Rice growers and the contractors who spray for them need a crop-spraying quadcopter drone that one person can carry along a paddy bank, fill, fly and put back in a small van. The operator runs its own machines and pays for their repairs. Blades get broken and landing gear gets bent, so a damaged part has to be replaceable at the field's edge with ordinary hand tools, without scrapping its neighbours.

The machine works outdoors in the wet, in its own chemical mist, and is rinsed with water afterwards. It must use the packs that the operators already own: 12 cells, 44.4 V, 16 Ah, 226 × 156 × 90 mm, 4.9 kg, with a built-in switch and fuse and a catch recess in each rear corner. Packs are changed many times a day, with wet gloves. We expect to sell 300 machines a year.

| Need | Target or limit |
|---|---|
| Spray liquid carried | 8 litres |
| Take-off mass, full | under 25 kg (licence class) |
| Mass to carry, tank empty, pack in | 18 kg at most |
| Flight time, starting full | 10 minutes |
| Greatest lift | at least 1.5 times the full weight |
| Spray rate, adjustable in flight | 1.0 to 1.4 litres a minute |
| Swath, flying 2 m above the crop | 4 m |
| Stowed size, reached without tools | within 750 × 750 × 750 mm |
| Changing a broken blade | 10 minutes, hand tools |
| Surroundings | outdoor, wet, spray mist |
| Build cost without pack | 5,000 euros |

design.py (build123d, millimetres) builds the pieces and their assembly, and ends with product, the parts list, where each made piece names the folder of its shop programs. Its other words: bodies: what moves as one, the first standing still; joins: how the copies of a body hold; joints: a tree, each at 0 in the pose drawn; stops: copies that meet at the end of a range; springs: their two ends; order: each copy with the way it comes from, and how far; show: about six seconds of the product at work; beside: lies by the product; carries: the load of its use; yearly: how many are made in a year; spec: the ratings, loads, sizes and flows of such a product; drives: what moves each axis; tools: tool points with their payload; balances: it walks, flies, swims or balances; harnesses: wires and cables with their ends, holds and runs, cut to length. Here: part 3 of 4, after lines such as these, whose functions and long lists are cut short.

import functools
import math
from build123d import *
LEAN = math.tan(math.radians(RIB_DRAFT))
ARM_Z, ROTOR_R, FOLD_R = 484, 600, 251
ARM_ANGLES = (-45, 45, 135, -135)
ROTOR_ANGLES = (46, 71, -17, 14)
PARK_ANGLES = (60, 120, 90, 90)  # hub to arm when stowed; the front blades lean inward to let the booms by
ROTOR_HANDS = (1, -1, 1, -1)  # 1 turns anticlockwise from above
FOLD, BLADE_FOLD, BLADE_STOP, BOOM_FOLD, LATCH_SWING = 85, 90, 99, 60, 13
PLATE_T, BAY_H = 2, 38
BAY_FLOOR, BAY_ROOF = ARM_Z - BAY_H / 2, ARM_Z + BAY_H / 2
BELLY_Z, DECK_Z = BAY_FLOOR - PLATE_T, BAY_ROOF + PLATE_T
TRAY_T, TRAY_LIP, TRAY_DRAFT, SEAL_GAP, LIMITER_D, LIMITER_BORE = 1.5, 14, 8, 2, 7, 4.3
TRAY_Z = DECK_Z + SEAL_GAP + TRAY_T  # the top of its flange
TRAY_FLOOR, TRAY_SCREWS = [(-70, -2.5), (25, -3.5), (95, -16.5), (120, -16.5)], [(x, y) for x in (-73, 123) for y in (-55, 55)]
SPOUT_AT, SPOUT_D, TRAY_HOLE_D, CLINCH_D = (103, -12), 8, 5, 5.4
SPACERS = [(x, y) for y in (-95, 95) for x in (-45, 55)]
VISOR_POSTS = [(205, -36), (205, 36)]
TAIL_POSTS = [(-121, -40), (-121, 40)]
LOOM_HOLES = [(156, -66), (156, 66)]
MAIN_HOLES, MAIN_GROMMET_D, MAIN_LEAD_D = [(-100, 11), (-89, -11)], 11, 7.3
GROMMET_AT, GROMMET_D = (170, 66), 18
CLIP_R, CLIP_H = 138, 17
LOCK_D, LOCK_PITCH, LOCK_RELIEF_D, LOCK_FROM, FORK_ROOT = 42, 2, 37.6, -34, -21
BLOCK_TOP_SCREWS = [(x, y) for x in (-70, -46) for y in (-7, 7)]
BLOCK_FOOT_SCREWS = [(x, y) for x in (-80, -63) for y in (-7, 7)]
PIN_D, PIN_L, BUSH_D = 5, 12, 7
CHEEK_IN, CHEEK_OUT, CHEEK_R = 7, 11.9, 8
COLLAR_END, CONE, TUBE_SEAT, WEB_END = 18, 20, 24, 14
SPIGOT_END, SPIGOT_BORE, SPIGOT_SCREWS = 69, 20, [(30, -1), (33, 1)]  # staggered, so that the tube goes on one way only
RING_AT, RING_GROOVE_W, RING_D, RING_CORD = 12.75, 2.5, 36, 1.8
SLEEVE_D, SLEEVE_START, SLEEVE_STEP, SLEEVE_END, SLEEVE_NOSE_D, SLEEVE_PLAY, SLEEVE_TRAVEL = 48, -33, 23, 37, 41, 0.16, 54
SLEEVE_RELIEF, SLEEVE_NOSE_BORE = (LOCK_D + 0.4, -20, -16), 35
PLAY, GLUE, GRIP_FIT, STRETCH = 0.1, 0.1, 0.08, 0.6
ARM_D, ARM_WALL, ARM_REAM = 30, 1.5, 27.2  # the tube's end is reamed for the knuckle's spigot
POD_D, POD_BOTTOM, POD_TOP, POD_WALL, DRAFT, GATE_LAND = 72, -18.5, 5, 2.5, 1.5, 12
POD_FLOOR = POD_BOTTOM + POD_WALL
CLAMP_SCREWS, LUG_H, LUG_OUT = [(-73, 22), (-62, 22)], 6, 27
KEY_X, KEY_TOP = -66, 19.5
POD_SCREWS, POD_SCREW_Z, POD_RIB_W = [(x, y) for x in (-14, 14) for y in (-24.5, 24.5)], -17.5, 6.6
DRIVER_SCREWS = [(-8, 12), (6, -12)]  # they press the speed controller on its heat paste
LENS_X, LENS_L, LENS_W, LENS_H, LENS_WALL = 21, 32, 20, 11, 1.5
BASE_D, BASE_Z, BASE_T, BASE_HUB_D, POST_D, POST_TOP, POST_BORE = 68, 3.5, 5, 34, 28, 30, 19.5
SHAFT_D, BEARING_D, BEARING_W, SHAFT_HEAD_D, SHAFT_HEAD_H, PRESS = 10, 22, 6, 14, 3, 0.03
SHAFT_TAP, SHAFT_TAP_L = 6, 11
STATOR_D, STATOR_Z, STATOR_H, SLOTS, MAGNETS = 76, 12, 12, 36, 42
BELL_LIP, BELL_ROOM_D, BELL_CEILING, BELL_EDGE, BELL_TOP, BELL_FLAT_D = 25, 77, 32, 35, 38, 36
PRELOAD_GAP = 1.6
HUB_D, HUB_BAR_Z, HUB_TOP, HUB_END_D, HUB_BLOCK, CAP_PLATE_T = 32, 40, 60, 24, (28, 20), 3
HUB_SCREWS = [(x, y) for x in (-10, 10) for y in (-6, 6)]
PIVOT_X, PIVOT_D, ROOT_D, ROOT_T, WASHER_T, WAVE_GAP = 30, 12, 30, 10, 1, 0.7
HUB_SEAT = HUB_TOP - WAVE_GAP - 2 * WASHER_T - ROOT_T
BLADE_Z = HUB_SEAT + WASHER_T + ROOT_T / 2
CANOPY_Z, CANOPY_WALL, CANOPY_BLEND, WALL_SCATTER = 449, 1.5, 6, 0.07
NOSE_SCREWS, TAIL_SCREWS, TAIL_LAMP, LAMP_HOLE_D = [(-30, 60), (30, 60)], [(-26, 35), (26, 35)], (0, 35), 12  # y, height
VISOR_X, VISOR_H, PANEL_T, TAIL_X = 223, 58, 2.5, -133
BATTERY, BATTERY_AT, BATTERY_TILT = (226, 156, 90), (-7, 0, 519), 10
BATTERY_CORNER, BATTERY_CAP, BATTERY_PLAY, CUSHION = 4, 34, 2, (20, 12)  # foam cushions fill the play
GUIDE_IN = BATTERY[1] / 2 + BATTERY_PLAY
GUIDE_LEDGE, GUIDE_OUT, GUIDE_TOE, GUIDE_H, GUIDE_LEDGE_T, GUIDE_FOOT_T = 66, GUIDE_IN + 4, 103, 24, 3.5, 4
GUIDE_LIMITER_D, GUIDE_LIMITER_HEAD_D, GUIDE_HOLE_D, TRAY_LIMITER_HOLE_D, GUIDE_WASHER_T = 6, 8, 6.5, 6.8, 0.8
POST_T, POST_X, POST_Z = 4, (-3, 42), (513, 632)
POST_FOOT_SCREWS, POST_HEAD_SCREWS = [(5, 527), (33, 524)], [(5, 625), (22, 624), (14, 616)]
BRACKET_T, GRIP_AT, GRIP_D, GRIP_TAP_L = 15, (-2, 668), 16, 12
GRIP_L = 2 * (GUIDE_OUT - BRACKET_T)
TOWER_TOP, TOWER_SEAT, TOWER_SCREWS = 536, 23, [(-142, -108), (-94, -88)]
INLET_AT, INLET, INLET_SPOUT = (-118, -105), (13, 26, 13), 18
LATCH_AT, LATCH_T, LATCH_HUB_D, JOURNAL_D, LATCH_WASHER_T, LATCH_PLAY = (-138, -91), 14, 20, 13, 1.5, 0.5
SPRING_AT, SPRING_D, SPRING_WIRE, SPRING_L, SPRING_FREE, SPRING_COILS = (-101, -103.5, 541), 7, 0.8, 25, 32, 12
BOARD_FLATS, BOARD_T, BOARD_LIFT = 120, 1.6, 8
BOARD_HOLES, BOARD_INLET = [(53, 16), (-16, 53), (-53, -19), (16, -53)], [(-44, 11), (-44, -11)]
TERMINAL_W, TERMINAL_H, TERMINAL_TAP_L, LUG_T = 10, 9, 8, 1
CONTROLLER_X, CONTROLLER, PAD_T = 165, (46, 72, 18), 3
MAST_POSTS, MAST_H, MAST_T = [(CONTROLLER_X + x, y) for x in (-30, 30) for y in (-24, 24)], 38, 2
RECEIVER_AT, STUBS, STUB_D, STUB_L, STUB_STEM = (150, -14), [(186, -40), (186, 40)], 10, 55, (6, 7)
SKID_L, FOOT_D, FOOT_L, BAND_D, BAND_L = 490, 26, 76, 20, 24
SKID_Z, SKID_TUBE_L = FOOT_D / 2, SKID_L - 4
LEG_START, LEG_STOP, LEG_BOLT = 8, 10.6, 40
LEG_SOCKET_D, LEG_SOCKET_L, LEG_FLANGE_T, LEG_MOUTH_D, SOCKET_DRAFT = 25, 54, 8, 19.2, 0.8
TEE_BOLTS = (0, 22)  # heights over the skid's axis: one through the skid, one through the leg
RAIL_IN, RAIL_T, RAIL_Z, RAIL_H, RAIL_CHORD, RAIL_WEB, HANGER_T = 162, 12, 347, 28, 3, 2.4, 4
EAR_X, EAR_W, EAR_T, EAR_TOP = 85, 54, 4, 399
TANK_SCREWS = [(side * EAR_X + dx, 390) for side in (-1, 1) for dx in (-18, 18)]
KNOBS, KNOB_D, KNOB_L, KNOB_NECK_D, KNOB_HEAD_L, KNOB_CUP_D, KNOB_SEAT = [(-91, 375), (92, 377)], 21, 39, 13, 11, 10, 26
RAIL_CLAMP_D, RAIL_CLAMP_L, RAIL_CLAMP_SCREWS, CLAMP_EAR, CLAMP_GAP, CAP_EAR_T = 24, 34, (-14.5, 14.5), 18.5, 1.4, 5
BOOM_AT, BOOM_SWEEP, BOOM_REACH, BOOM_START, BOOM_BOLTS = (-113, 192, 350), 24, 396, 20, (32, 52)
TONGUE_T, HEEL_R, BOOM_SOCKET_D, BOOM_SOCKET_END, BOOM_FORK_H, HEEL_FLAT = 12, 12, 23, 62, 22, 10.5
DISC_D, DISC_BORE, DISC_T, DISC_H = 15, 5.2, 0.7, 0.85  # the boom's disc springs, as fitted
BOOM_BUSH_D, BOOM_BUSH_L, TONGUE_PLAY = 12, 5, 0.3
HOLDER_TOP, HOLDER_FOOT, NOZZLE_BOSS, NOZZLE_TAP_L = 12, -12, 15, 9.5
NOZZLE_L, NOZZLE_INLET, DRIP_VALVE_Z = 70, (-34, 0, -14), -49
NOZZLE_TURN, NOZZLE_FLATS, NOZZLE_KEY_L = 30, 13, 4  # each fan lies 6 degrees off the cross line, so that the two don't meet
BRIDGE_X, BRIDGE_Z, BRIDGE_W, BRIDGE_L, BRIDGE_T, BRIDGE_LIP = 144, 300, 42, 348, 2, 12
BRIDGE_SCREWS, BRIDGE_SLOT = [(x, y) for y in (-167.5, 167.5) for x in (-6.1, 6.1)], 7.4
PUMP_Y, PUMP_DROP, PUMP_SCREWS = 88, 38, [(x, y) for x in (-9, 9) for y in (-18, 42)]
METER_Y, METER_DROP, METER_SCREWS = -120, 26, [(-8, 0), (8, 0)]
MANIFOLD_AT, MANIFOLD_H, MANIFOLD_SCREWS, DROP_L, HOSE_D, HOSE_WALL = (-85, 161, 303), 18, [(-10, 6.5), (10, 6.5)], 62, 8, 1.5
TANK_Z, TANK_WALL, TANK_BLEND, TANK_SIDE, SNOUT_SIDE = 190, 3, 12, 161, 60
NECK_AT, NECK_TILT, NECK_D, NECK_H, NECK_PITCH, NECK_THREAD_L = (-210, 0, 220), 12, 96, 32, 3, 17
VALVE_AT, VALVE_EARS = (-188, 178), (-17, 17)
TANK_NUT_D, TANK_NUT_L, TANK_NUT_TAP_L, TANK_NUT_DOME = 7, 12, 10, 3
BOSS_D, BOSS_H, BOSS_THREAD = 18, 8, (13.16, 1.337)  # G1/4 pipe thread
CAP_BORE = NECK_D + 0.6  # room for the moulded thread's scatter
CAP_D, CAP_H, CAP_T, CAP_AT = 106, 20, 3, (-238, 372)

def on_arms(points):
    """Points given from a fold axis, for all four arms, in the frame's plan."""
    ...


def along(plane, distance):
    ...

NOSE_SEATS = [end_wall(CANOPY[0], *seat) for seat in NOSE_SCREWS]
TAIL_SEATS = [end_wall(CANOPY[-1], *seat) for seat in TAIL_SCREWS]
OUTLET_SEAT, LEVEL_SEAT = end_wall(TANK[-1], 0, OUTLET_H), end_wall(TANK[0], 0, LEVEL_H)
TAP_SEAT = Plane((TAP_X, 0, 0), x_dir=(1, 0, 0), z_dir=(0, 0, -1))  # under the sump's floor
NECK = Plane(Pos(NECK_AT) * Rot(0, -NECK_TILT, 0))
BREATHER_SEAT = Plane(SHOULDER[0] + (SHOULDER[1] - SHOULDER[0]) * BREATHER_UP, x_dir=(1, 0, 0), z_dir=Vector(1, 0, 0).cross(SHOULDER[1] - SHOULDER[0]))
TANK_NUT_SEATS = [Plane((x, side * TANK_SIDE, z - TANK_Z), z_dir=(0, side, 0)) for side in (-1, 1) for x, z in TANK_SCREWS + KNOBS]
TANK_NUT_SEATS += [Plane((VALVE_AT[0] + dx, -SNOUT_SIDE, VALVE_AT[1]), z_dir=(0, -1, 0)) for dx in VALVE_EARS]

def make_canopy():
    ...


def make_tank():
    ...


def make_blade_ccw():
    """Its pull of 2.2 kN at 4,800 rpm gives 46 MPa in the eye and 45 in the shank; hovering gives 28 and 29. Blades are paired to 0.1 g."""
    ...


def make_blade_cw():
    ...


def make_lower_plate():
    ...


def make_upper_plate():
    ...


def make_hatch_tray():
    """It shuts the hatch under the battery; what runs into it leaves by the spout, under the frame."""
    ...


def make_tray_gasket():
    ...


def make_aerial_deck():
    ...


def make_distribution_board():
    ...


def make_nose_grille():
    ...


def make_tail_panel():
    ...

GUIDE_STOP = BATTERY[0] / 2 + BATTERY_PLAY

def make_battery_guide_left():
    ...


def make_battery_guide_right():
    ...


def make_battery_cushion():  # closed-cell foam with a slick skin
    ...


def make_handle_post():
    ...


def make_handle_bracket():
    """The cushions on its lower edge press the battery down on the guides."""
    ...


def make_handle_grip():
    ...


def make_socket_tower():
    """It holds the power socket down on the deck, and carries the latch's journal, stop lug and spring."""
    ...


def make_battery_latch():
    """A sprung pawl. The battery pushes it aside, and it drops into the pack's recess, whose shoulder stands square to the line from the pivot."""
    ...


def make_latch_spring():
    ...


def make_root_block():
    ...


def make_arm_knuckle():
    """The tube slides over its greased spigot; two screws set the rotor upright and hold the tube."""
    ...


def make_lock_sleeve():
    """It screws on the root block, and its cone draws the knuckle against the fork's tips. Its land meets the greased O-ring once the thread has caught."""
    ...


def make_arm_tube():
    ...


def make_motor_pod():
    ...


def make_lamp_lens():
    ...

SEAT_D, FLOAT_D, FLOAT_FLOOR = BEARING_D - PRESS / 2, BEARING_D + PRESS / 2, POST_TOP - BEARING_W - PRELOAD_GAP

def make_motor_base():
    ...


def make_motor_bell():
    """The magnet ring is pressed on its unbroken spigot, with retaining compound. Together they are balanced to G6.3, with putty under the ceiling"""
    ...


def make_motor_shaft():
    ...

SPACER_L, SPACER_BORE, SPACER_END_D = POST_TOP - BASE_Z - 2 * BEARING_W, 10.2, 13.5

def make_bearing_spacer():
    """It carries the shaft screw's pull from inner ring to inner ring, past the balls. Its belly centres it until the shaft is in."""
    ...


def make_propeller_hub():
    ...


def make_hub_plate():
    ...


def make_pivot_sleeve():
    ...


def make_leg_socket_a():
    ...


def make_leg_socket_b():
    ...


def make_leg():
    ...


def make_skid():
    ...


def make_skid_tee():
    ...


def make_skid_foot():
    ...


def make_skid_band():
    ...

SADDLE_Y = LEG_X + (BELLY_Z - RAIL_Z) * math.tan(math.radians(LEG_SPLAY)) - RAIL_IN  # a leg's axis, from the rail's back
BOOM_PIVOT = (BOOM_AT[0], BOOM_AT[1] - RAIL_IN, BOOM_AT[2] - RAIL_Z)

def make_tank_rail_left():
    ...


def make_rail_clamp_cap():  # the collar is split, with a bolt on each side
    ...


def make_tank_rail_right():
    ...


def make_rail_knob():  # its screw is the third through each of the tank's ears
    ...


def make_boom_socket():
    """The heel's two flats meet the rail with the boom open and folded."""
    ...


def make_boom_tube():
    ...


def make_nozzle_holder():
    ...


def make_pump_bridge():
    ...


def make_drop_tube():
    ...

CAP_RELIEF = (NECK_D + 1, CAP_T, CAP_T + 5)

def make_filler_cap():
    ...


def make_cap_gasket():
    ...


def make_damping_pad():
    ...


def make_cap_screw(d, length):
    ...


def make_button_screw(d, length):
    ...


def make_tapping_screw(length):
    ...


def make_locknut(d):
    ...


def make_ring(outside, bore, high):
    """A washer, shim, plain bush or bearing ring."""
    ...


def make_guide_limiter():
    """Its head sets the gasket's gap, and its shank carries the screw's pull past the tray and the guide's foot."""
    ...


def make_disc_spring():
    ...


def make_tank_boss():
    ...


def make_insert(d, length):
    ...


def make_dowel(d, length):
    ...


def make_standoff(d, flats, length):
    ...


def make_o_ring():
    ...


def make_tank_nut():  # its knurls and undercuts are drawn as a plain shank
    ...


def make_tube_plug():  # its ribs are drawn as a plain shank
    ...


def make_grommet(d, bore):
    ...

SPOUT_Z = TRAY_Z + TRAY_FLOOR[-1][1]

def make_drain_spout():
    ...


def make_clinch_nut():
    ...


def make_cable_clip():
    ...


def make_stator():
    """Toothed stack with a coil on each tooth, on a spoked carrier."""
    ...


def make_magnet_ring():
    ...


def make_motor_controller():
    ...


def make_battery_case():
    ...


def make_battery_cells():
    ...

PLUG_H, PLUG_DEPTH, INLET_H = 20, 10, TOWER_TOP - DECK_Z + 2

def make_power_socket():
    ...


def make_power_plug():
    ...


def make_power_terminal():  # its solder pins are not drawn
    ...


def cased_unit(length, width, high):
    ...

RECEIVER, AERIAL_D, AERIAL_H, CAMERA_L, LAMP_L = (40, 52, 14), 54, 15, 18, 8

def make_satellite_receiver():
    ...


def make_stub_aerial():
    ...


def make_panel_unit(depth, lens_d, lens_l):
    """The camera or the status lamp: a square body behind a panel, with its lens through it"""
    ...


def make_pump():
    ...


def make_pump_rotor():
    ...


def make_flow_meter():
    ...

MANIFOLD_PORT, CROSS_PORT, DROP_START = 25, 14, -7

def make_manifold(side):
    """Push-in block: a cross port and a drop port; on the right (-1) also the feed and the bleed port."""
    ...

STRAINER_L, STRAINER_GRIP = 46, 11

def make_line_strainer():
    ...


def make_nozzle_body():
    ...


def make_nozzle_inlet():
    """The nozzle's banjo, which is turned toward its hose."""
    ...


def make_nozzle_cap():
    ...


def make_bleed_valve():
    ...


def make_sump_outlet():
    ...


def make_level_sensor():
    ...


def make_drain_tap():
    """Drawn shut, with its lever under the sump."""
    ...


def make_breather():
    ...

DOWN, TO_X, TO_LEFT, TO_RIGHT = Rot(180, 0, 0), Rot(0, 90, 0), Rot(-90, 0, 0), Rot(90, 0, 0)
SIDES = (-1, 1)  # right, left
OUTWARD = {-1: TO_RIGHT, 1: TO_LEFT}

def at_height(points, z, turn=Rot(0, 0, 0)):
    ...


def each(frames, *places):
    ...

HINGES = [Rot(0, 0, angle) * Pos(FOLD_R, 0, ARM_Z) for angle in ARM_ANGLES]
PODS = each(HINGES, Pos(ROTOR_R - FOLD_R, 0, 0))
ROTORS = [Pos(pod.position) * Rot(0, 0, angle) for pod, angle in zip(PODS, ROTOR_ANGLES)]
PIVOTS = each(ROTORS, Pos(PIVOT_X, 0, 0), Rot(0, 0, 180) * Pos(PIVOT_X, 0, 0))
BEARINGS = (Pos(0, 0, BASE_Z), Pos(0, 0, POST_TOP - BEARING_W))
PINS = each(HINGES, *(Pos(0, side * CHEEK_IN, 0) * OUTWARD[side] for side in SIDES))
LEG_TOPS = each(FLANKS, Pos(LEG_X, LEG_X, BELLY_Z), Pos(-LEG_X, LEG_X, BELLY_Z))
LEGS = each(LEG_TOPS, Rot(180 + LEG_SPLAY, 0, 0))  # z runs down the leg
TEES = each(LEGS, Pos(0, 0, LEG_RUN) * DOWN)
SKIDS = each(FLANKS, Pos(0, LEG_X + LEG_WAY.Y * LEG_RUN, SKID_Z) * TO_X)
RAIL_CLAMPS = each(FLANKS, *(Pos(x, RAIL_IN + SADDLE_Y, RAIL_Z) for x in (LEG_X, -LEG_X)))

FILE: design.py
BOOMS = [Pos(BOOM_AT[0], side * BOOM_AT[1], BOOM_AT[2]) * Rot(0, 0, side * (90 - BOOM_SWEEP)) for side in SIDES]
NOZZLES = each(BOOMS, Pos(BOOM_REACH, 0, HOLDER_FOOT))
FANS = [nozzle * Rot(0, 0, side * NOZZLE_TURN) for nozzle, side in zip(NOZZLES, SIDES)]
MANIFOLDS = [Pos(MANIFOLD_AT[0], side * MANIFOLD_AT[1], MANIFOLD_AT[2]) for side in SIDES]
STRAINERS = each(MANIFOLDS, Pos(0, 0, DROP_START - DROP_L + STRAINER_GRIP))
ON_CANOPY, ON_TANK, ON_BATTERY = Pos(0, 0, CANOPY_Z), Pos(0, 0, TANK_Z), Pos(BATTERY_AT) * Rot(0, BATTERY_TILT, 0)
ON_PUMP, ON_METER = (Pos(BRIDGE_X, y, BRIDGE_Z - BRIDGE_T) for y in (PUMP_Y, METER_Y))
ON_VALVE = ON_TANK * Pos(VALVE_AT[0], TANK_SIDE - RAIL_IN - SNOUT_SIDE, VALVE_AT[1])
ON_OUTLET, ON_LEVEL, ON_TAP = (ON_TANK * Location(seat) for seat in (OUTLET_SEAT, LEVEL_SEAT, TAP_SEAT))
ON_CONTROLLER, ON_AERIAL = Pos(CONTROLLER_X, 0, DECK_Z + PAD_T), Pos(CONTROLLER_X, 0, DECK_Z + MAST_H + MAST_T)
ON_RECEIVER, ON_PLUG = Pos(*RECEIVER_AT, BAY_FLOOR), Pos(*INLET_AT, DECK_Z + INLET_H)
ON_CAMERA, ON_LAMP = Pos(VISOR_X - PANEL_T, 0, ARM_Z) * TO_X, ON_CANOPY * Pos(TAIL_X + PANEL_T, *TAIL_LAMP) * Rot(0, -90, 0)
ON_JOURNAL, ON_SPRING = Pos(*LATCH_AT, TOWER_TOP + LATCH_T + LATCH_PLAY), Pos(SPRING_AT) * TO_LEFT
# For each side: two on the guide's wall, over its screws, one on its stop, and two under the handle's bracket
CUSHIONS = [ON_BATTERY * place for side in SIDES for place in (
    *(Pos(x, side * GUIDE_IN, 11) * OUTWARD[-side] for x in (10, 39)), Pos(GUIDE_STOP, side * (GUIDE_LEDGE + GUIDE_IN) / 2, 13) * Rot(0, -90, 0),
    *(Pos(x, side * (GRIP_L + CUSHION[1]) / 2, BATTERY[2] + BATTERY_PLAY) * DOWN for x in (-13, 13)))]
CANOPY_SEATS = [ON_CANOPY * Location(seat) for seat in NOSE_SEATS + TAIL_SEATS]
BOARD_Z, FORK_SEAT, DISC_Z = BAY_FLOOR + BOARD_LIFT, BOOM_FORK_H / 2 - (BOOM_PIVOT[1] - 5) * LEAN, TONGUE_T / 2 + BOOM_BUSH_L + DISC_H
TERMINALS = at_height(BOARD_INLET, BOARD_Z + BOARD_T)
CLAMP_BOLTS = each(RAIL_CLAMPS, *(Pos(x, 0, 0) * TO_LEFT for x in RAIL_CLAMP_SCREWS))
MANIFOLD_BOLTS = [at * Pos(x, side * y, MANIFOLD_H / 2) for at, side in zip(MANIFOLDS, SIDES) for x, y in MANIFOLD_SCREWS]
BRIDGE_BOLTS = each([Pos(BRIDGE_X, 0, 0)], *at_height(BRIDGE_SCREWS, BRIDGE_Z))


def on_flanks(points, y):
    """Places that face outward on both sides, from points of the side view."""
    return [Pos(x, side * y, z) * OUTWARD[side] for side in SIDES for x, z in points]


def blades(hand):
    return [pivot * Pos(0, 0, BLADE_Z) for k, pivot in enumerate(PIVOTS) if ROTOR_HANDS[k // 2] == hand]

AT = {
    "Spacer": at_height(SPACERS, BAY_FLOOR) + at_height(MAST_POSTS, DECK_Z),
    "Frame screw, thread lock": at_height(SPACERS, BELLY_Z, DOWN) + at_height(MAST_POSTS, BAY_ROOF, DOWN) + at_height(MAST_POSTS, DECK_Z + MAST_H + MAST_T)
    + at_height(on_arms(BLOCK_TOP_SCREWS), DECK_Z) + [ON_JOURNAL * Pos(0, 0, LATCH_WASHER_T)],
    "Tray screw": at_height(TRAY_SCREWS, TRAY_Z),
    "Pump screw": each([ON_PUMP], *at_height(PUMP_SCREWS, BRIDGE_T)),
    "Foot screw": at_height(on_arms(BLOCK_FOOT_SCREWS), BELLY_Z - LEG_FLANGE_T, DOWN) + at_height(SPACERS, TRAY_Z + GUIDE_FOOT_T + GUIDE_WASHER_T),
    "Panel screw": at_height(VISOR_POSTS + TAIL_POSTS, BELLY_Z, DOWN) + at_height(VISOR_POSTS + TAIL_POSTS, DECK_Z),
    "Board screw": at_height(BOARD_HOLES, BELLY_Z, DOWN) + at_height(BOARD_HOLES, BOARD_Z + BOARD_T),
    "Small screw": each(CANOPY_SEATS, Pos(0, 0, WALL_SCATTER)) + on_flanks(POST_FOOT_SCREWS, GUIDE_OUT + POST_T)
    + on_flanks(POST_HEAD_SCREWS, GUIDE_OUT + POST_T) + each([ON_METER], *at_height(METER_SCREWS, BRIDGE_T)),
    "Small insert": each(CANOPY_SEATS, Pos(0, 0, -CANOPY_WALL - WALL_SCATTER)) + on_flanks(POST_FOOT_SCREWS, GUIDE_OUT),
    "Cross bolt": each(LEGS, Pos(0, 0, LEG_BOLT) * TO_X * Pos(0, 0, LEG_SOCKET_D / 2)) + each(BOOMS, *(Pos(x, 0, HOLDER_TOP) for x in BOOM_BOLTS))
    + each(CLAMP_BOLTS, Pos(0, 0, CAP_EAR_T)) + each(MANIFOLD_BOLTS, DOWN * Pos(0, 0, MANIFOLD_H)) + at_height(TOWER_SCREWS, DECK_Z + TOWER_SEAT)
    + [tee * Pos(0, 0, z) * TO_LEFT * Pos(0, 0, LEG_SOCKET_D / 2) for z in TEE_BOLTS for tee in TEES],
    "Small locknut": each(LEGS, Pos(0, 0, LEG_BOLT) * TO_X * DOWN * Pos(0, 0, LEG_SOCKET_D / 2)) + each(BOOMS, *(Pos(x, 0, HOLDER_FOOT) * DOWN for x in BOOM_BOLTS))
    + each(CLAMP_BOLTS, DOWN * Pos(0, 0, SADDLE_Y)) + each(MANIFOLD_BOLTS + BRIDGE_BOLTS, Pos(0, 0, HANGER_T) * Rot(0, 0, 90)) + at_height(TOWER_SCREWS, BAY_ROOF, DOWN)
    + [tee * Pos(0, 0, z) * TO_RIGHT * Pos(0, 0, LEG_SOCKET_D / 2) for z in TEE_BOLTS for tee in TEES],
    "Bridge screw": each(BRIDGE_BOLTS, DOWN * Pos(0, 0, BRIDGE_T)),
    "Grip screw, thread lock": on_flanks([GRIP_AT], GUIDE_OUT),
    "Tank nut": [ON_TANK * Location(seat) for seat in TANK_NUT_SEATS],
    "Tank screw": on_flanks(TANK_SCREWS, RAIL_IN + EAR_T) + [ON_VALVE * Pos(x, -5, 0) * TO_RIGHT for x in VALVE_EARS],
    "Rail knob": on_flanks(KNOBS, RAIL_IN + EAR_T),
    "Knob screw": on_flanks(KNOBS, RAIL_IN + EAR_T + KNOB_SEAT),
    "Hinge pin": PINS,
    "Hinge bush": PINS,
    "Tube screw, thread lock": each(HINGES, *(Pos(x, side * ARM_D / 2, 0) * OUTWARD[side] for x, side in SPIGOT_SCREWS)),
    "Skid foot": each(SKIDS, Pos(0, 0, SKID_L / 2 - FOOT_L), DOWN * Pos(0, 0, SKID_L / 2 - FOOT_L)),
    "Skid plug": each(SKIDS, Pos(0, 0, SKID_TUBE_L / 2), DOWN * Pos(0, 0, SKID_TUBE_L / 2)),
}


def placed(places, piece):
    return [place * piece for place in places]


if __name__ == "__main__":
    assembly = Compound(children=[
        Pos(0, 0, BELLY_Z) * make_lower_plate(),  # Lower plate-1
        Pos(0, 0, BAY_ROOF) * make_upper_plate(),  # Upper plate-1
        ON_CANOPY * make_canopy(),  # Canopy-1
        ON_CANOPY * make_nose_grille(),  # Nose grille-1
        ON_CANOPY * make_tail_panel(),  # Tail panel-1
        *placed(AT["Spacer"], make_standoff(4, 7, BAY_H)),  # Spacer
        Pos(0, 0, DECK_Z) * make_tray_gasket(),  # Tray gasket-1
        *placed(at_height(TRAY_SCREWS, DECK_Z), make_ring(LIMITER_D, LIMITER_BORE, SEAL_GAP)),  # Gasket limiter
        *placed(at_height(SPACERS, DECK_Z), make_guide_limiter()),  # Guide limiter
        *placed(at_height(SPACERS, TRAY_Z + GUIDE_FOOT_T), make_ring(9, 4.3, GUIDE_WASHER_T)),  # Guide washer
        *placed(at_height(TRAY_SCREWS, BAY_ROOF, DOWN), make_clinch_nut()),  # Clinch nut
        Pos(0, 0, TRAY_Z) * make_hatch_tray(),  # Hatch tray-1
        Pos(*SPOUT_AT, SPOUT_Z) * make_drain_spout(),  # Drain spout-1
        Pos(0, 0, TRAY_Z) * make_battery_guide_right(),  # Battery guide right-1
        Pos(0, 0, TRAY_Z) * make_battery_guide_left(),  # Battery guide left-1
        *placed(CUSHIONS, make_battery_cushion()),  # Battery cushion
        *placed([Pos(GRIP_AT[0], y, GRIP_AT[1]) * TO_RIGHT for y in (-GUIDE_OUT, GUIDE_OUT + POST_T)], make_handle_post()),  # Handle post
        *placed([Pos(GRIP_AT[0], y, GRIP_AT[1]) * TO_RIGHT for y in (-GRIP_L / 2, GUIDE_OUT)], make_handle_bracket()),  # Handle bracket
        Pos(GRIP_AT[0], GRIP_L / 2, GRIP_AT[1]) * TO_RIGHT * make_handle_grip(),  # Handle grip-1
        Pos(*INLET_AT, DECK_Z) * make_socket_tower(),  # Socket tower-1
        Pos(*LATCH_AT, TOWER_TOP) * make_battery_latch(),  # Battery latch-1
        ON_JOURNAL * make_insert(4, 8),  # Latch insert-1
        ON_SPRING * make_latch_spring(),  # Latch spring-1
        ON_JOURNAL * make_ring(20, 4.3, LATCH_WASHER_T),  # Latch washer-1
        ON_BATTERY * make_battery_case(),  # Battery case-1
        ON_BATTERY * make_battery_cells(),  # Battery cells-1
        Pos(*INLET_AT, DECK_Z) * make_power_socket(),  # Power socket-1
        ON_PLUG * make_power_plug(),  # Power plug-1
        Pos(0, 0, BOARD_Z) * make_distribution_board(),  # Distribution board-1
        *placed(at_height(BOARD_HOLES, BAY_FLOOR), make_standoff(3, 5.5, BOARD_LIFT)),  # Board standoff
        *placed(TERMINALS, make_power_terminal()),  # Power terminal
        *placed(each(TERMINALS, Pos(0, 0, TERMINAL_H + LUG_T)), make_button_screw(5, 8)),  # Terminal screw
        Pos(CONTROLLER_X, 0, DECK_Z) * make_damping_pad(),  # Damping pad-1
        ON_CONTROLLER * cased_unit(*CONTROLLER),  # Flight controller-1
        ON_AERIAL * Pos(0, 0, -MAST_T) * make_aerial_deck(),  # Aerial deck-1
        ON_AERIAL * make_satellite_receiver(),  # Satellite receiver-1
        ON_RECEIVER * cased_unit(*RECEIVER),  # Radio receiver-1
        *placed(at_height(STUBS, BELLY_Z), make_stub_aerial()),  # Stub aerial
        *placed(at_height(STUBS, BAY_FLOOR), make_standoff(STUB_STEM[0], 10, 3)),  # Aerial nut
        ON_CAMERA * make_panel_unit(CAMERA_L, 14, 6),  # Camera-1
        ON_LAMP * make_panel_unit(LAMP_L, 10, 5.5),  # Status lamp-1
        *placed([Rot(0, 0, angle) * Pos(CLIP_R, 0, BAY_FLOOR) for angle in ARM_ANGLES], make_cable_clip()),  # Cable clip
        *placed([Pos(*GROMMET_AT, BELLY_Z), *at_height(LOOM_HOLES, BAY_ROOF)], make_grommet(GROMMET_D, 14)),  # Grommet
        *placed(at_height(MAIN_HOLES, BAY_ROOF), make_grommet(MAIN_GROMMET_D, MAIN_LEAD_D)),  # Lead grommet

        *placed(HINGES, make_root_block()),  # Root block
        *placed(HINGES, make_arm_knuckle()),  # Arm knuckle
        *placed(PINS, make_dowel(PIN_D, PIN_L)),  # Hinge pin
        *placed(PINS, make_ring(BUSH_D + 2 * PRESS, PIN_D + PLAY / 2, CHEEK_OUT - CHEEK_IN)),  # Hinge bush
        *placed(each(HINGES, Pos(RING_AT + RING_GROOVE_W / 2, 0, 0) * TO_X), make_o_ring()),  # Sleeve O-ring
        *placed(HINGES, make_lock_sleeve()),  # Lock sleeve
        *placed(each(HINGES, Pos(TUBE_SEAT, 0, 0) * TO_X), make_arm_tube()),  # Arm tube
        *placed(AT["Tube screw, thread lock"], make_button_screw(3, 5)),  # Tube screw, thread lock
        *placed(PODS, make_motor_pod()),  # Motor pod
        *placed(each(PODS, *at_height(CLAMP_SCREWS, LUG_H)), make_cap_screw(3, 12)),  # Pod clamp screw, thread lock
        *placed(each(PODS, Pos(KEY_X, 0, KEY_TOP)), make_button_screw(3, 6)),  # Pod key screw, thread lock
        *placed(each(PODS, Pos(LENS_X, 0, POD_BOTTOM)), make_lamp_lens()),  # Lamp lens
        *placed(PODS, make_motor_controller()),  # Speed controller
        *placed(each(PODS, *at_height(DRIVER_SCREWS, POD_BOTTOM, DOWN)), make_button_screw(3, 6)),  # Controller screw, thread lock
        *placed(PODS, make_motor_base()),  # Motor base
        *placed(each(PODS, *at_height(POD_SCREWS, POD_SCREW_Z, DOWN)), make_cap_screw(3, 25)),  # Motor screw, thread lock
        *placed(PODS, make_stator()),  # Motor stator
        *placed(each(PODS, *BEARINGS), make_ring(BEARING_D, 14.4, BEARING_W)),  # Bearing outer ring
        *placed(each(PODS, Pos(0, 0, FLOAT_FLOOR)), make_ring(21.8, 16.5, PRELOAD_GAP)),  # Preload wave washer
        *placed(each(ROTORS, *BEARINGS), make_ring(13.8, SHAFT_D, BEARING_W)),  # Bearing inner ring
        *placed(each(ROTORS, Pos(0, 0, BASE_Z + BEARING_W)), make_bearing_spacer()),  # Bearing spacer
        *placed(ROTORS, make_magnet_ring()),  # Motor rotor
        *placed(ROTORS, make_motor_bell()),  # Motor bell
        *placed(ROTORS, make_motor_shaft()),  # Motor shaft
        *placed(each(ROTORS, Pos(0, 0, POST_TOP)), make_ring(SPACER_END_D, SHAFT_D + PLAY, BELL_CEILING - POST_TOP)),  # Shaft shim
        *placed(each(ROTORS, Pos(0, 0, BASE_Z - 1.6)), make_ring(12, 6.4, 1.6)),  # Shaft washer
        *placed(each(ROTORS, Pos(0, 0, BASE_Z - 1.6) * DOWN), make_button_screw(SHAFT_TAP, 10)),  # Shaft screw, thread lock
        *placed(ROTORS, make_propeller_hub()),  # Propeller hub
        *placed(each(ROTORS, Pos(0, 0, HUB_TOP)), make_hub_plate()),  # Hub plate
        *placed(each(ROTORS, *at_height(HUB_SCREWS, HUB_TOP + CAP_PLATE_T)), make_cap_screw(3, 30)),  # Hub screw, thread lock
        *placed(each(PIVOTS, Pos(0, 0, HUB_SEAT)), make_pivot_sleeve()),  # Pivot sleeve
        *placed(each(PIVOTS, Pos(0, 0, HUB_SEAT), Pos(0, 0, BLADE_Z + ROOT_T / 2)), make_ring(HUB_END_D, PIVOT_D, WASHER_T)),  # Friction washer
        *placed(each(PIVOTS, Pos(0, 0, HUB_TOP - WAVE_GAP)), make_ring(PIVOT_D + 9, PIVOT_D + 0.5, WAVE_GAP)),  # Wave washer
        *placed(each(PIVOTS, Pos(0, 0, HUB_TOP + CAP_PLATE_T)), make_button_screw(5, 25)),  # Pivot screw, thread lock
        *placed(blades(1), make_blade_ccw()),  # Blade CCW
        *placed(blades(-1), make_blade_cw()),  # Blade CW

        *placed(LEG_TOPS[0::2], make_leg_socket_a()),  # Leg socket A
        *placed(LEG_TOPS[1::2], make_leg_socket_b()),  # Leg socket B
        *placed(each(LEGS, Pos(0, 0, LEG_START)), make_leg()),  # Leg
        *placed(TEES, make_skid_tee()),  # Skid tee
        *placed(each(SKIDS, Pos(0, 0, -SKID_TUBE_L / 2)), make_skid()),  # Skid
        *placed(AT["Skid foot"], make_skid_foot()),  # Skid foot
        *placed(each(SKIDS, Pos(0, 0, -BAND_L / 2)), make_skid_band()),  # Skid band
        *placed(AT["Skid plug"], make_tube_plug()),  # Skid plug
        Pos(0, -RAIL_IN, RAIL_Z) * make_tank_rail_right(),  # Tank rail right-1
        Pos(0, RAIL_IN, RAIL_Z) * make_tank_rail_left(),  # Tank rail left-1
        *placed(RAIL_CLAMPS, make_rail_clamp_cap()),  # Rail clamp cap
        *placed(AT["Rail knob"], make_rail_knob()),  # Rail knob

        ON_TANK * make_tank(),  # Tank-1
        *placed(AT["Tank nut"], make_tank_nut()),  # Tank nut
        Pos(*CAP_AT, CAP_H) * DOWN * make_filler_cap(),  # Filler cap-1
        Pos(*CAP_AT, CAP_H - CAP_T) * DOWN * make_cap_gasket(),  # Cap gasket-1
        ON_TANK * Location(BREATHER_SEAT) * make_breather(),  # Breather-1
        *placed([ON_OUTLET, ON_LEVEL, ON_TAP], make_tank_boss()),  # Tank boss
        ON_OUTLET * make_sump_outlet(),  # Sump outlet-1
        ON_LEVEL * make_level_sensor(),  # Level sensor-1
        ON_TAP * make_drain_tap(),  # Drain tap-1
        ON_VALVE * make_bleed_valve(),  # Bleed valve-1
        Pos(BRIDGE_X, 0, BRIDGE_Z) * make_pump_bridge(),  # Pump bridge-1
        ON_PUMP * make_pump(),  # Pump-1
        ON_PUMP * Pos(0, 0, -PUMP_DROP) * make_pump_rotor(),  # Pump shaft-1
        ON_METER * make_flow_meter(),  # Flow meter-1
        MANIFOLDS[0] * make_manifold(-1),  # Manifold right-1
        MANIFOLDS[1] * make_manifold(1),  # Manifold left-1
        *placed(each(MANIFOLDS, Pos(0, 0, DROP_START - DROP_L)), make_drop_tube()),  # Drop tube
        *placed(STRAINERS, make_line_strainer()),  # Line strainer
        *placed([BOOMS[0], BOOMS[1] * DOWN], make_boom_socket()),  # Boom socket
        *placed(each(BOOMS, Pos(BOOM_START, 0, 0) * TO_X), make_boom_tube()),  # Boom tube
        *placed(each(BOOMS, Pos(0, 0, TONGUE_T / 2)), make_ring(BOOM_BUSH_D, DISC_BORE, BOOM_BUSH_L)),  # Boom bush
        *placed(each(BOOMS, Pos(0, 0, DISC_Z) * DOWN, Pos(0, 0, DISC_Z)), make_disc_spring()),  # Disc spring
        *placed(each(BOOMS, Pos(0, 0, DISC_Z + DISC_H)), make_button_screw(5, 35)),  # Boom bolt
        *placed(each(BOOMS, Pos(0, 0, -FORK_SEAT) * DOWN), make_ring(10, 5.3, 1)),  # Boom washer
        *placed(each(BOOMS, Pos(0, 0, -FORK_SEAT - 1) * DOWN), make_locknut(5)),  # Boom locknut
        *placed(each(BOOMS, Pos(BOOM_REACH, 0, 0)), make_nozzle_holder()),  # Nozzle holder
        *placed(each(BOOMS, Pos(BOOM_REACH, 0, NOZZLE_BOSS)), make_button_screw(4, 35)),  # Nozzle screw
        *placed(FANS, make_nozzle_body()),  # Nozzle body
        *placed(NOZZLES, make_nozzle_inlet()),  # Nozzle inlet
        *placed(each(FANS, Pos(0, 0, -NOZZLE_L)), make_nozzle_cap()),  # Nozzle cap

        *placed(AT["Frame screw, thread lock"], make_button_screw(4, 8)),  # Frame screw, thread lock
        *placed(AT["Tray screw"], make_button_screw(4, 8)),  # Tray screw
        *placed(AT["Pump screw"], make_button_screw(4, 10)),  # Pump screw
        *placed(AT["Foot screw"], make_cap_screw(4, 16)),  # Foot screw
        *placed(AT["Panel screw"], make_tapping_screw(9.5)),  # Panel screw
        *placed(AT["Board screw"], make_button_screw(3, 5)),  # Board screw
        *placed(AT["Small screw"], make_button_screw(3, 8)),  # Small screw
        *placed(AT["Small insert"], make_insert(3, 4)),  # Small insert
        *placed(AT["Cross bolt"], make_button_screw(3, 30)),  # Cross bolt
        *placed(AT["Small locknut"], make_locknut(3)),  # Small locknut
        *placed(AT["Bridge screw"], make_button_screw(3, 12)),  # Bridge screw
        *placed(AT["Grip screw, thread lock"], make_button_screw(5, 25)),  # Grip screw, thread lock
        *placed(AT["Tank screw"], make_button_screw(4, 12)),  # Tank screw
        *placed(AT["Knob screw"], make_cap_screw(4, 40)),  # Knob screw
    ])


# ---------------------------------------------------------------- the product

BLACK, ANODISED, STEEL = "black plastic", "#1d1e21 anodised", "stainless steel"
AL, AL_HARD, AL_SHEET, NYLON = "aluminium 6061-T6", "aluminium 7075-T6", "aluminium 5052-H32", "PA6-GF30"
ARMS, FLANK_NAMES = (1, 2, 3, 4), ("right", "left")
UP, UNDER = [0, 0, 1], [0, 0, -1]


def spot(frame, x=0, y=0, z=0):
    return [round(v, 3) for v in (frame * Pos(x, y, z)).position]


def way(frame, x=0, y=0, z=0):
    return [round(v, 6) for v in ((frame * Pos(x, y, z)).position - frame.position).normalized()]


def some(name, first, last=None):
    return [f"{name}-{n}" for n in range(first, (last or first) + 1)]


def share(name, k, count):
    """The copies of the k-th set of count."""
    return some(name, (k - 1) * count + 1, k * count)


def blade_copy(n):
    rotor = (n - 1) // 2
    return f"Blade {'CCW' if ROTOR_HANDS[rotor] > 0 else 'CW'}-{rotor // 2 * 2 + (n - 1) % 2 + 1}"


def thread(d, pitch, start, end, male=False):
    return {"male": male, "d": d, "pitch": pitch, "from": list(start), "to": list(end)}


def unit(name, finish, material, grams, **more):
    return {"bought": name, "finish": finish, "material": material, "grams": grams, **more}


MADE = [
    (AL, ANODISED, ["Lower plate", "Upper plate", "Aerial deck", "Handle post", "Handle bracket", "Handle grip", "Root block", "Lock sleeve", "Motor base", "Motor bell", "Hub plate"]),
    (AL_HARD, ANODISED, ["Arm knuckle", "Arm tube", "Propeller hub", "Leg", "Skid", "Boom tube"]),
    (AL_SHEET, ANODISED, ["Pump bridge"]),
    ("aluminium A380", "black paint", ["Motor pod", "Leg socket A", "Leg socket B"]),
    (AL, "aluminium", ["Bearing spacer"]),
    ("stainless steel 303", STEEL, ["Motor shaft", "Pivot sleeve"]),
    ("PA12", BLACK, ["Nose grille", "Tail panel", "Socket tower", "Battery latch", "Boom socket", "Nozzle holder"]),
    (NYLON, BLACK, ["Blade CCW", "Blade CW", "Skid tee", "Battery guide right", "Battery guide left", "Tank rail right", "Tank rail left", "Rail clamp cap"]),
    ("ASA", "#f7b500 plastic", ["Canopy"]),
    ("HDPE", "#c4dcd8 plastic", ["Tank"]),
    ("HDPE", "#dfe3e2 plastic", ["Filler cap", "Drop tube"]),
    ("PC", "white plastic", ["Lamp lens"]),
    ("acetal (POM)", BLACK, ["Rail knob"]),
    ("rubber EPDM", "black rubber", ["Skid foot", "Skid band"]),
    ("silicone", "white rubber", ["Cap gasket"]),
    ("foam", "dark grey foam", ["Damping pad", "Battery cushion", "Tray gasket"]),
    ("FR4", "green", ["Distribution board"]),
    ("ASA", BLACK, ["Hatch tray"]),
    ("stainless steel 304", STEEL, ["Latch spring"]),
]
STANDARD = {  # every machine screw without a locknut has a dry locking patch or thread lock
    "Frame screw, thread lock": "ISO7380 M4x8", "Foot screw": "ISO4762 M4x16", "Panel screw": "TAPPING 2.9x9.5", "Board screw": "ISO7380 M3x5",
    "Small screw": "ISO7380 M3x8", "Small insert": "INSERT M3x4", "Cross bolt": "ISO7380 M3x30", "Small locknut": "ISO10511 M3",
    "Bridge screw": "ISO7380 M3x12", "Grip screw, thread lock": "ISO7380 M5x25", "Tank screw": "ISO7380 M4x12", "Knob screw": "ISO4762 M4x40",
    "Latch insert": "INSERT M4x8", "Clinch nut": "CLINCH M4", "Aerial nut": "ISO4035 M6", "Terminal screw": "ISO7380 M5x8",
    "Tube screw, thread lock": "ISO7380 M3x5", "Hinge pin": "ISO2338 5x12", "Sleeve O-ring": "ORING 36x1.8", "Pod clamp screw, thread lock": "ISO4762 M3x12", "Pod key screw, thread lock": "ISO7380 M3x6",
    "Motor screw, thread lock": "ISO4762 M3x25", "Bearing outer ring": "BEARING 6900", "Bearing inner ring": "BEARING 6900", "Shaft washer": "ISO7089 M6",
    "Shaft screw, thread lock": "ISO7380 M6x10", "Hub screw, thread lock": "ISO4762 M3x30", "Pivot screw, thread lock": "ISO7380 M5x25",
    "Boom bolt": "ISO7380 M5x35", "Boom washer": "ISO7089 M5", "Boom locknut": "ISO7040 M5", "Nozzle screw": "ISO7380 M4x35", "Pump screw": "ISO7380 M4x10",
    "Guide washer": "ISO7089 M4", "Controller screw, thread lock": "ISO7380 M3x6",
    "Tray screw": "ISO7380 M4x8",  # with a nylon patch: a liquid would crack the tray
}
MOTOR = "frameless brushless outer-rotor motor 76 mm 36N42P 130 rpm/V 48 V 1800 W"
PACK = "smart lithium polymer battery 12S 44.4 V 16 Ah with BMS protection, fuse and thermistor"
PUMP = "sensorless brushless motor 48 V 60 W with controller and diaphragm pump head 5 L/min"
NOZZLE = "spray nozzle with banjo inlet, diaphragm drip valve, bayonet cap and 110-02 flat-fan tip"
PIECES = {name: {"folder": name.lower().replace(" ", "_"), "material": material, "finish": finish} for material, finish, names in MADE for name in names}
PIECES["Root block"]["threads"] = [thread(LOCK_D, LOCK_PITCH, (FORK_ROOT, 0, 0), (LOCK_FROM, 0, 0), True)]
PIECES["Lock sleeve"]["threads"] = [thread(LOCK_D, LOCK_PITCH, (SLEEVE_START, 0, 0), (SLEEVE_RELIEF[1], 0, 0))]
PIECES["Tank"]["threads"] = [thread(NECK_D, NECK_PITCH, along(NECK, NECK_H), along(NECK, NECK_H - NECK_THREAD_L), True)]
PIECES["Filler cap"]["threads"] = [thread(CAP_BORE, NECK_PITCH, (0, 0, CAP_H), (0, 0, CAP_RELIEF[2]))]
PIECES |= {name: {"bought": standard, **({"finish": STEEL, "material": "stainless steel 304"} if standard[:3] in ("ISO", "TAP") else {})} for name, standard in STANDARD.items()}
PIECES |= {
    "Spacer": unit("hexagon standoff M4 x 38, tapped through", ANODISED, AL, 3, threads=[thread(4, 0.7, (0, 0, 0), (0, 0, BAY_H))]),
    "Board standoff": unit("hexagon standoff M3 x 8, tapped through", "brass", "brass C360", 1.3, threads=[thread(3, 0.5, (0, 0, 0), (0, 0, BOARD_LIFT))]),
    "Tank nut": unit("blind flanged heat-set insert nut M4 x 12, knurled", STEEL, "stainless steel 316", 3, threads=[thread(4, 0.7, (0, 0, RAIL_IN - TANK_SIDE), (0, 0, -TANK_NUT_TAP_L))]),
    "Hinge bush": unit("polymer plain bush 5 x 7 x 5", "grey plastic", "acetal (POM)", 0.2),
    "Shaft shim": unit("spacer ring 10 x 13.5 x 2", STEEL, "stainless steel 304", 1),
    "Friction washer": unit("nylon thrust washer 12 x 24 x 1", "grey plastic", "PA6", 0.4),
    # Wave washers are drawn as flat rings of their fitted height
    "Wave washer": unit("wave spring washer 12.5 x 21, 1.8 high when free, 60 N/mm", STEEL, "stainless spring steel 301", 0.4),

    "Preload wave washer": unit("wave spring washer 16.5 x 21.8, 2.8 high when free, 44 N as fitted", STEEL, "stainless spring steel 301", 0.3),
    "Disc spring": unit("disc spring washer 15 x 5.2 x 0.7, 1.25 high when free, 720 N as fitted", STEEL, "stainless spring steel 301", 0.8),
    "Boom bush": unit("spacer bush 5.2 x 12 x 5", STEEL, "stainless steel 304", 3.6),
    "Latch washer": unit("wide washer 4.3 x 20 x 1.5", STEEL, "stainless steel 304", 3.5),
    "Skid plug": unit("ribbed end plug for 18 mm tube", BLACK, "HDPE", 1),
    "Grommet": unit("rubber grommet for an 18 mm hole", "black rubber", "rubber EPDM", 1),
    "Lead grommet": unit("rubber grommet for an 11 mm hole and a 7.2 mm cable", "black rubber", "rubber EPDM", 0.5),
    "Drain spout": unit("push-in rubber drain spout for an 8 mm hole", "black rubber", "rubber EPDM", 1),
    "Gasket limiter": unit("spacer ring 4.3 x 7 x 2", STEEL, "stainless steel 304", 0.4),
    "Guide limiter": unit("headed compression limiter sleeve 4.3 x 6 x 7.5, head 8 x 2", STEEL, "stainless steel 304", 1.2),
    "Cable clip": unit("self-adhesive cable clip 10 mm", BLACK, "PA6", 1.5),
    "Motor stator": unit(MOTOR, "copper", "electrical steel M270-35A", 240),
    "Motor rotor": unit(MOTOR, "black paint", "mild steel S235", 100),
    "Speed controller": unit("potted sensorless FOC speed controller 12S 60 A with navigation LED and two M3 threads in its base", BLACK, AL, 50,
                             threads=[thread(3, 0.5, (x, y, POD_FLOOR), (x, y, POD_FLOOR + 4.5)) for x, y in DRIVER_SCREWS]),
    "Battery case": unit(PACK, BLACK, "PC-ABS V0", 500),
    "Battery cells": unit(PACK, "#c9c6cf paint", AL_SHEET, 4400),
    "Power socket": unit("anti-spark power socket QS8, 110 A lasting, 200 A peak, angled", BLACK, "PA6", 30),
    "Power plug": unit("anti-spark power plug QS8, 110 A lasting, 200 A peak", BLACK, "PA6", 28),
    "Power terminal": unit("board terminal M5 with 16 pins, 180 A", "tin", "brass C360", 7, threads=[thread(5, 0.8, (0, 0, TERMINAL_H), (0, 0, TERMINAL_H - TERMINAL_TAP_L))]),
    "Flight controller": unit("agricultural flight controller 5 V 3 W with IMU and barometer", "dark grey paint", AL, 87),
    "Satellite receiver": unit("GNSS receiver with compass 5 V 0.5 W", "white plastic", "ASA", 45),
    "Radio receiver": unit("2.4 GHz control and video link 5 V 2.5 W", BLACK, "ABS", 40),
    "Stub aerial": unit("sealed 2.4 GHz stub aerial with M6 stem and U.FL lead", BLACK, "ABS", 7, threads=[thread(STUB_STEM[0], 1, (0, 0, STUB_STEM[1]), (0, 0, 0), True)]),
    "Camera": unit("FPV camera 5 V 1 W", BLACK, "ABS", 12),
    "Status lamp": unit("RGB LED status lamp module 5 V 0.5 W", "white plastic", "PC", 6),
    "Pump": unit(PUMP, BLACK, NYLON, 288, threads=[thread(4, 0.7, (x, y, 0), (x, y, -9)) for x, y in PUMP_SCREWS]),
    "Pump shaft": unit(PUMP, STEEL, "stainless steel 420", 100),
    "Flow meter": unit("turbine flow meter 5 V, 0.3 to 6 L/min, 8 mm push-in", BLACK, "acetal (POM)", 55, threads=[thread(3, 0.5, (x, y, 0), (x, y, -9)) for x, y in METER_SCREWS]),
    "Manifold right": unit("push-in manifold, four ports 8 mm", BLACK, "acetal (POM)", 18),
    "Manifold left": unit("push-in elbow block 8 mm", BLACK, "acetal (POM)", 15),
    "Line strainer": unit("in-line strainer 100 mesh, 8 mm push-in", BLACK, "PP", 14),
    "Nozzle body": unit(NOZZLE, BLACK, NYLON, 35, threads=[thread(4, 0.7, (0, 0, 0), (0, 0, -NOZZLE_TAP_L))]),
    "Nozzle inlet": unit(NOZZLE, BLACK, NYLON, 7),
    "Nozzle cap": unit(NOZZLE, "#f07a10 plastic", "PA6", 8),
    "Bleed valve": unit("manual air bleed valve, 8 mm push-in", BLACK, "PP", 24),
    "Tank boss": unit("spin-weld boss G1/4", "#dfe3e2 plastic", "HDPE", 3, threads=[thread(*BOSS_THREAD, (0, 0, BOSS_H), (0, 0, -TANK_WALL))]),
    "Sump outlet": unit("swivel elbow G1/4 with FKM face seal and strainer, 12 mm push-in", BLACK, "PP", 20, threads=[thread(*BOSS_THREAD, (0, 0, BOSS_H), (0, 0, -TANK_WALL), True)]),
    "Level sensor": unit("optical liquid level sensor 5 V, G1/4 with FKM face seal", BLACK, "PPSU", 8, threads=[thread(*BOSS_THREAD, (0, 0, BOSS_H), (0, 0, -TANK_WALL), True)]),
    "Drain tap": unit("quarter-turn drain tap G1/4 with locking lever and FKM face seal", BLACK, "PP", 20, threads=[thread(*BOSS_THREAD, (0, 0, BOSS_H), (0, 0, -TANK_WALL), True)]),
    "Breather": unit("push-in tank breather valve", "black rubber", "rubber EPDM", 4),
}

SOCKETS = ["Leg socket A-1", "Leg socket B-1", "Leg socket A-2", "Leg socket B-2"]
INSERT_HOSTS = ["Nose grille-1", "Tail panel-1", "Battery guide right-1", "Battery guide left-1"]
BODIES = {"frame": ["Lower plate-1"], "latch": ["Battery latch-1"], "pump shaft": ["Pump shaft-1"]}
JOINS = [
    *([f"Small insert-{n + 1}", INSERT_HOSTS[n // 2], "press"] for n in range(len(AT["Small insert"]))),
    *([copy, "Tank-1", "press"] for copy in some("Tank nut", 1, len(TANK_NUT_SEATS))),  # pressed in hot
    ["Breather-1", "Tank-1", "press"], ["Tank boss-1", "Tank-1", "weld"], ["Tank boss-2", "Tank-1", "weld"], ["Tank boss-3", "Tank-1", "weld"],  # the bosses are spun in
    *([copy, "Lower plate-1", "glue"] for copy in [*some("Cable clip", 1, 4), "Radio receiver-1"]),
    ["Latch insert-1", "Socket tower-1", "press"], ["Drain spout-1", "Hatch tray-1", "press"], ["Tray gasket-1", "Upper plate-1", "glue"],
    *([copy, "Upper plate-1", "press"] for copy in some("Clinch nut", 1, len(TRAY_SCREWS))),
    *([copy, "Distribution board-1", "solder"] for copy in some("Power terminal", 1, 2)),
    ["Power plug-1", "Power socket-1", "press"],  # its sprung contacts hold it, and it is pulled by hand to change the battery, which slides out aft
    ["Damping pad-1", "Upper plate-1", "glue"], ["Flight controller-1", "Damping pad-1", "glue"], ["Satellite receiver-1", "Aerial deck-1", "glue"],
    ["Camera-1", "Nose grille-1", "glue"], ["Status lamp-1", "Tail panel-1", "glue"], ["Cap gasket-1", "Filler cap-1", "press"],
]
JOINTS = [
    {"name": "battery latch", "type": "hinge", "on": "frame", "moves": "latch", "at": [*LATCH_AT, TOWER_TOP], "axis": UNDER, "range": [0, LATCH_SWING]},
    {"name": "pump", "type": "hinge", "on": "frame", "moves": "pump shaft", "at": spot(ON_PUMP, z=-PUMP_DROP), "axis": [0, 1, 0]},
]
STOPS = [{"joint": "battery latch", "at": at, "between": ["Battery latch-1", "Socket tower-1"]} for at in (0, LATCH_SWING)]
DRIVES = [{"joint": "pump", "by": ["Pump-1", "Pump shaft-1"], "rated": 0.15, "peak": 0.3, "speed": 18000}]
UNLOCKED = 360 * SLEEVE_TRAVEL / LOCK_PITCH
PARKED = {}  # for each arm: hub at its park angle to the arm, both blades folded back toward the hinge

for k, hinge, rotor in zip(ARMS, HINGES, ROTORS):
    turn = (ARM_ANGLES[k - 1] + PARK_ANGLES[k - 1] - ROTOR_ANGLES[k - 1]) % 360
    PARKED[k] = {f"rotor {k}": turn, f"blade {2 * k - 1}": BLADE_FOLD, f"blade {2 * k}": -BLADE_FOLD}
    BODIES[f"arm {k}"] = [*(f"{name}-{k}" for name in ("Arm knuckle", "Sleeve O-ring", "Arm tube", "Motor pod", "Pod key screw, thread lock", "Lamp lens", "Speed controller", "Motor base", "Motor stator")),
                          *share("Hinge bush", k, 2), *share("Tube screw, thread lock", k, 2), *share("Pod clamp screw, thread lock", k, 2), *share("Motor screw, thread lock", k, 4),
                          *share("Bearing outer ring", k, 2), *share("Controller screw, thread lock", k, 2), f"Preload wave washer-{k}"]
    BODIES[f"sleeve {k}"] = [f"Lock sleeve-{k}"]
    BODIES[f"rotor {k}"] = [*(f"{name}-{k}" for name in ("Motor bell", "Motor rotor", "Motor shaft", "Shaft shim", "Bearing spacer", "Shaft washer", "Shaft screw, thread lock", "Propeller hub", "Hub plate")),
                            *share("Bearing inner ring", k, 2), *share("Hub screw, thread lock", k, 4), *share("Pivot sleeve", k, 2), *share("Friction washer", k, 4),
                            *share("Wave washer", k, 2), *share("Pivot screw, thread lock", k, 2)]
    JOINS += [[f"{a}-{k}", f"{b}-{k}", how] for a, b, how in (
        ("Motor pod", "Arm tube", "clamp"), ("Lamp lens", "Motor pod", "glue"),  # the lens sits in soft neutral silicone, which a knife cuts
        ("Motor stator", "Motor base", "glue"), ("Motor rotor", "Motor bell", "press"), ("Motor shaft", "Motor bell", "press"))]
    JOINS += [[copy, f"{host}-{k}", "press"] for name, host in (("Hinge pin", "Root block"), ("Hinge bush", "Arm knuckle")) for copy in share(name, k, 2)]
    JOINS.append([f"Bearing outer ring-{2 * k - 1}", f"Motor base-{k}", "press"])
    JOINTS += [
        {"name": f"fold {k}", "type": "hinge", "on": "frame", "moves": f"arm {k}", "at": spot(hinge), "axis": way(hinge, y=1), "range": [0, FOLD],
         "after": {f"lock {k}": UNLOCKED, **PARKED[k]}, "holds_by": [f"Lock sleeve-{k}", f"Root block-{k}"]},  # folded, the arm hangs on its stop
        {"name": f"lock {k}", "type": "screw", "on": f"arm {k}", "moves": f"sleeve {k}", "at": spot(hinge), "axis": way(hinge, x=1), "pitch": LOCK_PITCH, "range": [0, UNLOCKED], "comes_out": True},
        {"name": f"rotor {k}", "type": "hinge", "on": f"arm {k}", "moves": f"rotor {k}", "at": spot(rotor, z=STATOR_Z), "axis": UP},
    ]
    STOPS += [{"joint": f"fold {k}", "at": at, "between": [f"Arm knuckle-{k}", f"Root block-{k}"]} for at in (0, FOLD)]
    DRIVES.append({"joint": f"rotor {k}", "by": [f"Motor stator-{k}", f"Motor rotor-{k}"], "rated": 2, "peak": 4.2, "speed": 28800})
    for n in (2 * k - 1, 2 * k):
        BODIES[f"blade {n}"] = [blade_copy(n)]
        JOINTS.append({"name": f"blade {n}", "type": "hinge", "on": f"rotor {k}", "moves": f"blade {n}", "at": spot(PIVOTS[n - 1], z=BLADE_Z), "axis": UP,
                       "range": [-BLADE_STOP, BLADE_STOP], "holds_by": [f"Friction washer-{2 * n}", blade_copy(n)]})

for k, side, name, boom in zip((1, 2), SIDES, FLANK_NAMES, BOOMS):
    BODIES[f"boom {name}"] = [*(f"{piece}-{k}" for piece in ("Boom socket", "Boom tube", "Nozzle holder", "Nozzle screw", "Nozzle body", "Nozzle inlet", "Nozzle cap")),
                              *share("Cross bolt", k + 2, 2), *share("Small locknut", k + 2, 2)]
    JOINS += [[f"Drop tube-{k}", f"Manifold {name}-1", "press"], [f"Line strainer-{k}", f"Drop tube-{k}", "press"]]  # push-in collets with O-rings
    JOINS += [[copy, f"Battery guide {name}-1" if n < 3 else f"Handle bracket-{k}", "glue"] for n, copy in enumerate(share("Battery cushion", k, 5))]
    JOINS.append([f"Skid band-{k}", f"Skid-{k}", "press"])
    JOINS += [[copy, f"Skid-{k}", how] for piece, how in (("Skid foot", "press"), ("Skid plug", "press")) for copy in share(piece, k, 2)]
    JOINS += [[f"Tank rail {name}-1", leg, "clamp"] for leg in share("Leg", k, 2)]  # between the rail's saddle and its cap
    JOINTS.append({"name": f"boom {name}", "type": "hinge", "on": "frame", "moves": f"boom {name}", "at": spot(boom), "axis": [0, 0, -side], "range": [0, BOOM_FOLD],
                   "holds_by": [f"Boom bush-{k}", f"Boom socket-{k}"]})  # the disc springs press the bush
    STOPS += [{"joint": f"boom {name}", "at": at, "between": [f"Boom socket-{k}", f"Tank rail {name}-1"]} for at in (0, BOOM_FOLD)]


def put(copies, source=None, travel=50):
    copies = [copies] if isinstance(copies, str) else copies
    return {"put": copies, "from": source, "travel": travel} if source else {"put": copies}


def drive_in(name, first, last=None, travel=20):
    """Steps that bring screws, nuts and inserts in along their own axes."""
    lots = {}
    for n in range(first, (last or first) + 1):
        lots.setdefault(tuple(way(AT[name][n - 1], z=1)), []).append(f"{name}-{n}")
    return [put(copies, list(source), travel) for source, copies in lots.items()]


def aside(name, steps, source, travel):
    """A sub-assembly that is built on the bench and then put in."""
    return [{"group": name, "steps": steps}, put("@" + name, source, travel)]


def arm_steps(k):
    out = way(HINGES[k - 1], x=1)
    bell = [put(f"Motor bell-{k}"), put(f"Motor shaft-{k}", UP), put(f"Motor rotor-{k}", UNDER), put(f"Shaft shim-{k}", UNDER)]
    lower, upper = ([f"Bearing outer ring-{n}", f"Bearing inner ring-{n}"] for n in (2 * k - 1, 2 * k))
    motor = [put(f"Motor base-{k}"), put(lower, UNDER), put(f"Bearing spacer-{k}", UP), put(f"Preload wave washer-{k}", UP), put(upper, UP),
             put(f"Motor stator-{k}", UP), *aside(f"bell {k}", bell, UP, 50), put(f"Shaft washer-{k}", UNDER), put(f"Shaft screw, thread lock-{k}", UNDER)]
    pod = [put(f"Motor pod-{k}"), put(f"Lamp lens-{k}", UNDER), put(f"Speed controller-{k}", UP), put(share("Controller screw, thread lock", k, 2), UNDER), *aside(f"motor {k}", motor, UP, 50), put(share("Motor screw, thread lock", k, 4), UNDER)]
    knuckle = [put(f"Arm knuckle-{k}"), *drive_in("Hinge bush", 2 * k - 1, 2 * k), put(f"Sleeve O-ring-{k}", out), put(f"Arm tube-{k}", out),
               *drive_in("Tube screw, thread lock", 2 * k - 1, 2 * k)]
    return [*aside(f"knuckle {k}", knuckle, out, 50), *drive_in("Hinge pin", 2 * k - 1, 2 * k), put(f"Lock sleeve-{k}", out, 350), *aside(f"pod {k}", pod, out, 50),
            put([*share("Pod clamp screw, thread lock", k, 2), f"Pod key screw, thread lock-{k}"], UP)]


def propeller_steps(k):
    washers = share("Friction washer", k, 4)
    return [put(copies, UP) for copies in (f"Propeller hub-{k}", share("Pivot sleeve", k, 2), washers[0::2], [blade_copy(2 * k - 1), blade_copy(2 * k)], washers[1::2],
                                          share("Wave washer", k, 2), f"Hub plate-{k}", share("Hub screw, thread lock", k, 4), share("Pivot screw, thread lock", k, 2))]


def leg_steps(k):
    return [put(share("Leg", k, 2), way(LEGS[2 * k - 1], z=1), 60), *drive_in("Cross bolt", 2 * k - 1, 2 * k, 35), *drive_in("Small locknut", 2 * k - 1, 2 * k, 8)]


def gear_steps(k):
    """The rails are already on the tank. As the legs splay, they meet them a little higher or lower, whatever the tank's width."""
    skid = [put(f"Skid-{k}"), put(f"Skid band-{k}", [1, 0, 0], 280), *(put(f"Skid tee-{n}", way(AT["Skid foot"][n - 1], z=1), 130) for n in (2 * k - 1, 2 * k)),
            *drive_in("Cross bolt", 2 * k + 21, 2 * k + 22, 35), *drive_in("Small locknut", 2 * k + 25, 2 * k + 26, 8),
            *drive_in("Skid plug", 2 * k - 1, 2 * k), *drive_in("Skid foot", 2 * k - 1, 2 * k, 90)]
    return [put(share("Rail clamp cap", k, 2), [0, SIDES[k - 1], 0]), put(some("Small locknut", 4 * k + 5, 4 * k + 8), UNDER, 20),
            *drive_in("Cross bolt", 4 * k + 5, 4 * k + 8, 35), *aside(f"skid {k}", skid, way(LEGS[2 * k - 1], z=1), 50),
            *drive_in("Cross bolt", 2 * k + 25, 2 * k + 26, 35), *drive_in("Small locknut", 2 * k + 29, 2 * k + 30, 8)]


def guide_steps(k):
    cushions = share("Battery cushion", k, 5)
    guide = [put(f"Battery guide {FLANK_NAMES[k - 1]}-1"), *drive_in("Small insert", 2 * k + 3, 2 * k + 4), put(cushions[:2], [0, -SIDES[k - 1], 0], 20), put(cushions[2], way(ON_BATTERY, x=-1), 20)]
    return [put(cushions[3:], UNDER, 20), *aside(f"guide {k}", guide, UNDER, 50)]


def boom_steps(k):
    out = way(BOOMS[k - 1], x=1)
    boom = [put(f"Boom socket-{k}"), put(f"Boom tube-{k}", out), *drive_in("Cross bolt", 2 * k + 3, 2 * k + 4, 35), *drive_in("Small locknut", 2 * k + 3, 2 * k + 4),
            put(f"Nozzle holder-{k}", out), put([f"Nozzle body-{k}", f"Nozzle inlet-{k}", f"Nozzle cap-{k}"], UNDER), put(f"Nozzle screw-{k}", UP)]
    return [*aside(f"boom {k}", boom, out, 50), *(put(copy, UP, 10) for copy in (f"Boom bush-{k}", *share("Disc spring", k, 2))), put(f"Boom bolt-{k}", UP, 37),
            put(f"Boom washer-{k}", UNDER, 15), put(f"Boom locknut-{k}", UNDER, 15),
            put(f"Manifold {FLANK_NAMES[k - 1]}-1", UNDER), *drive_in("Cross bolt", 2 * k + 15, 2 * k + 16, 35), *drive_in("Small locknut", 2 * k + 15, 2 * k + 16, 9),
            put(f"Drop tube-{k}", UNDER), put(f"Line strainer-{k}", UNDER)]
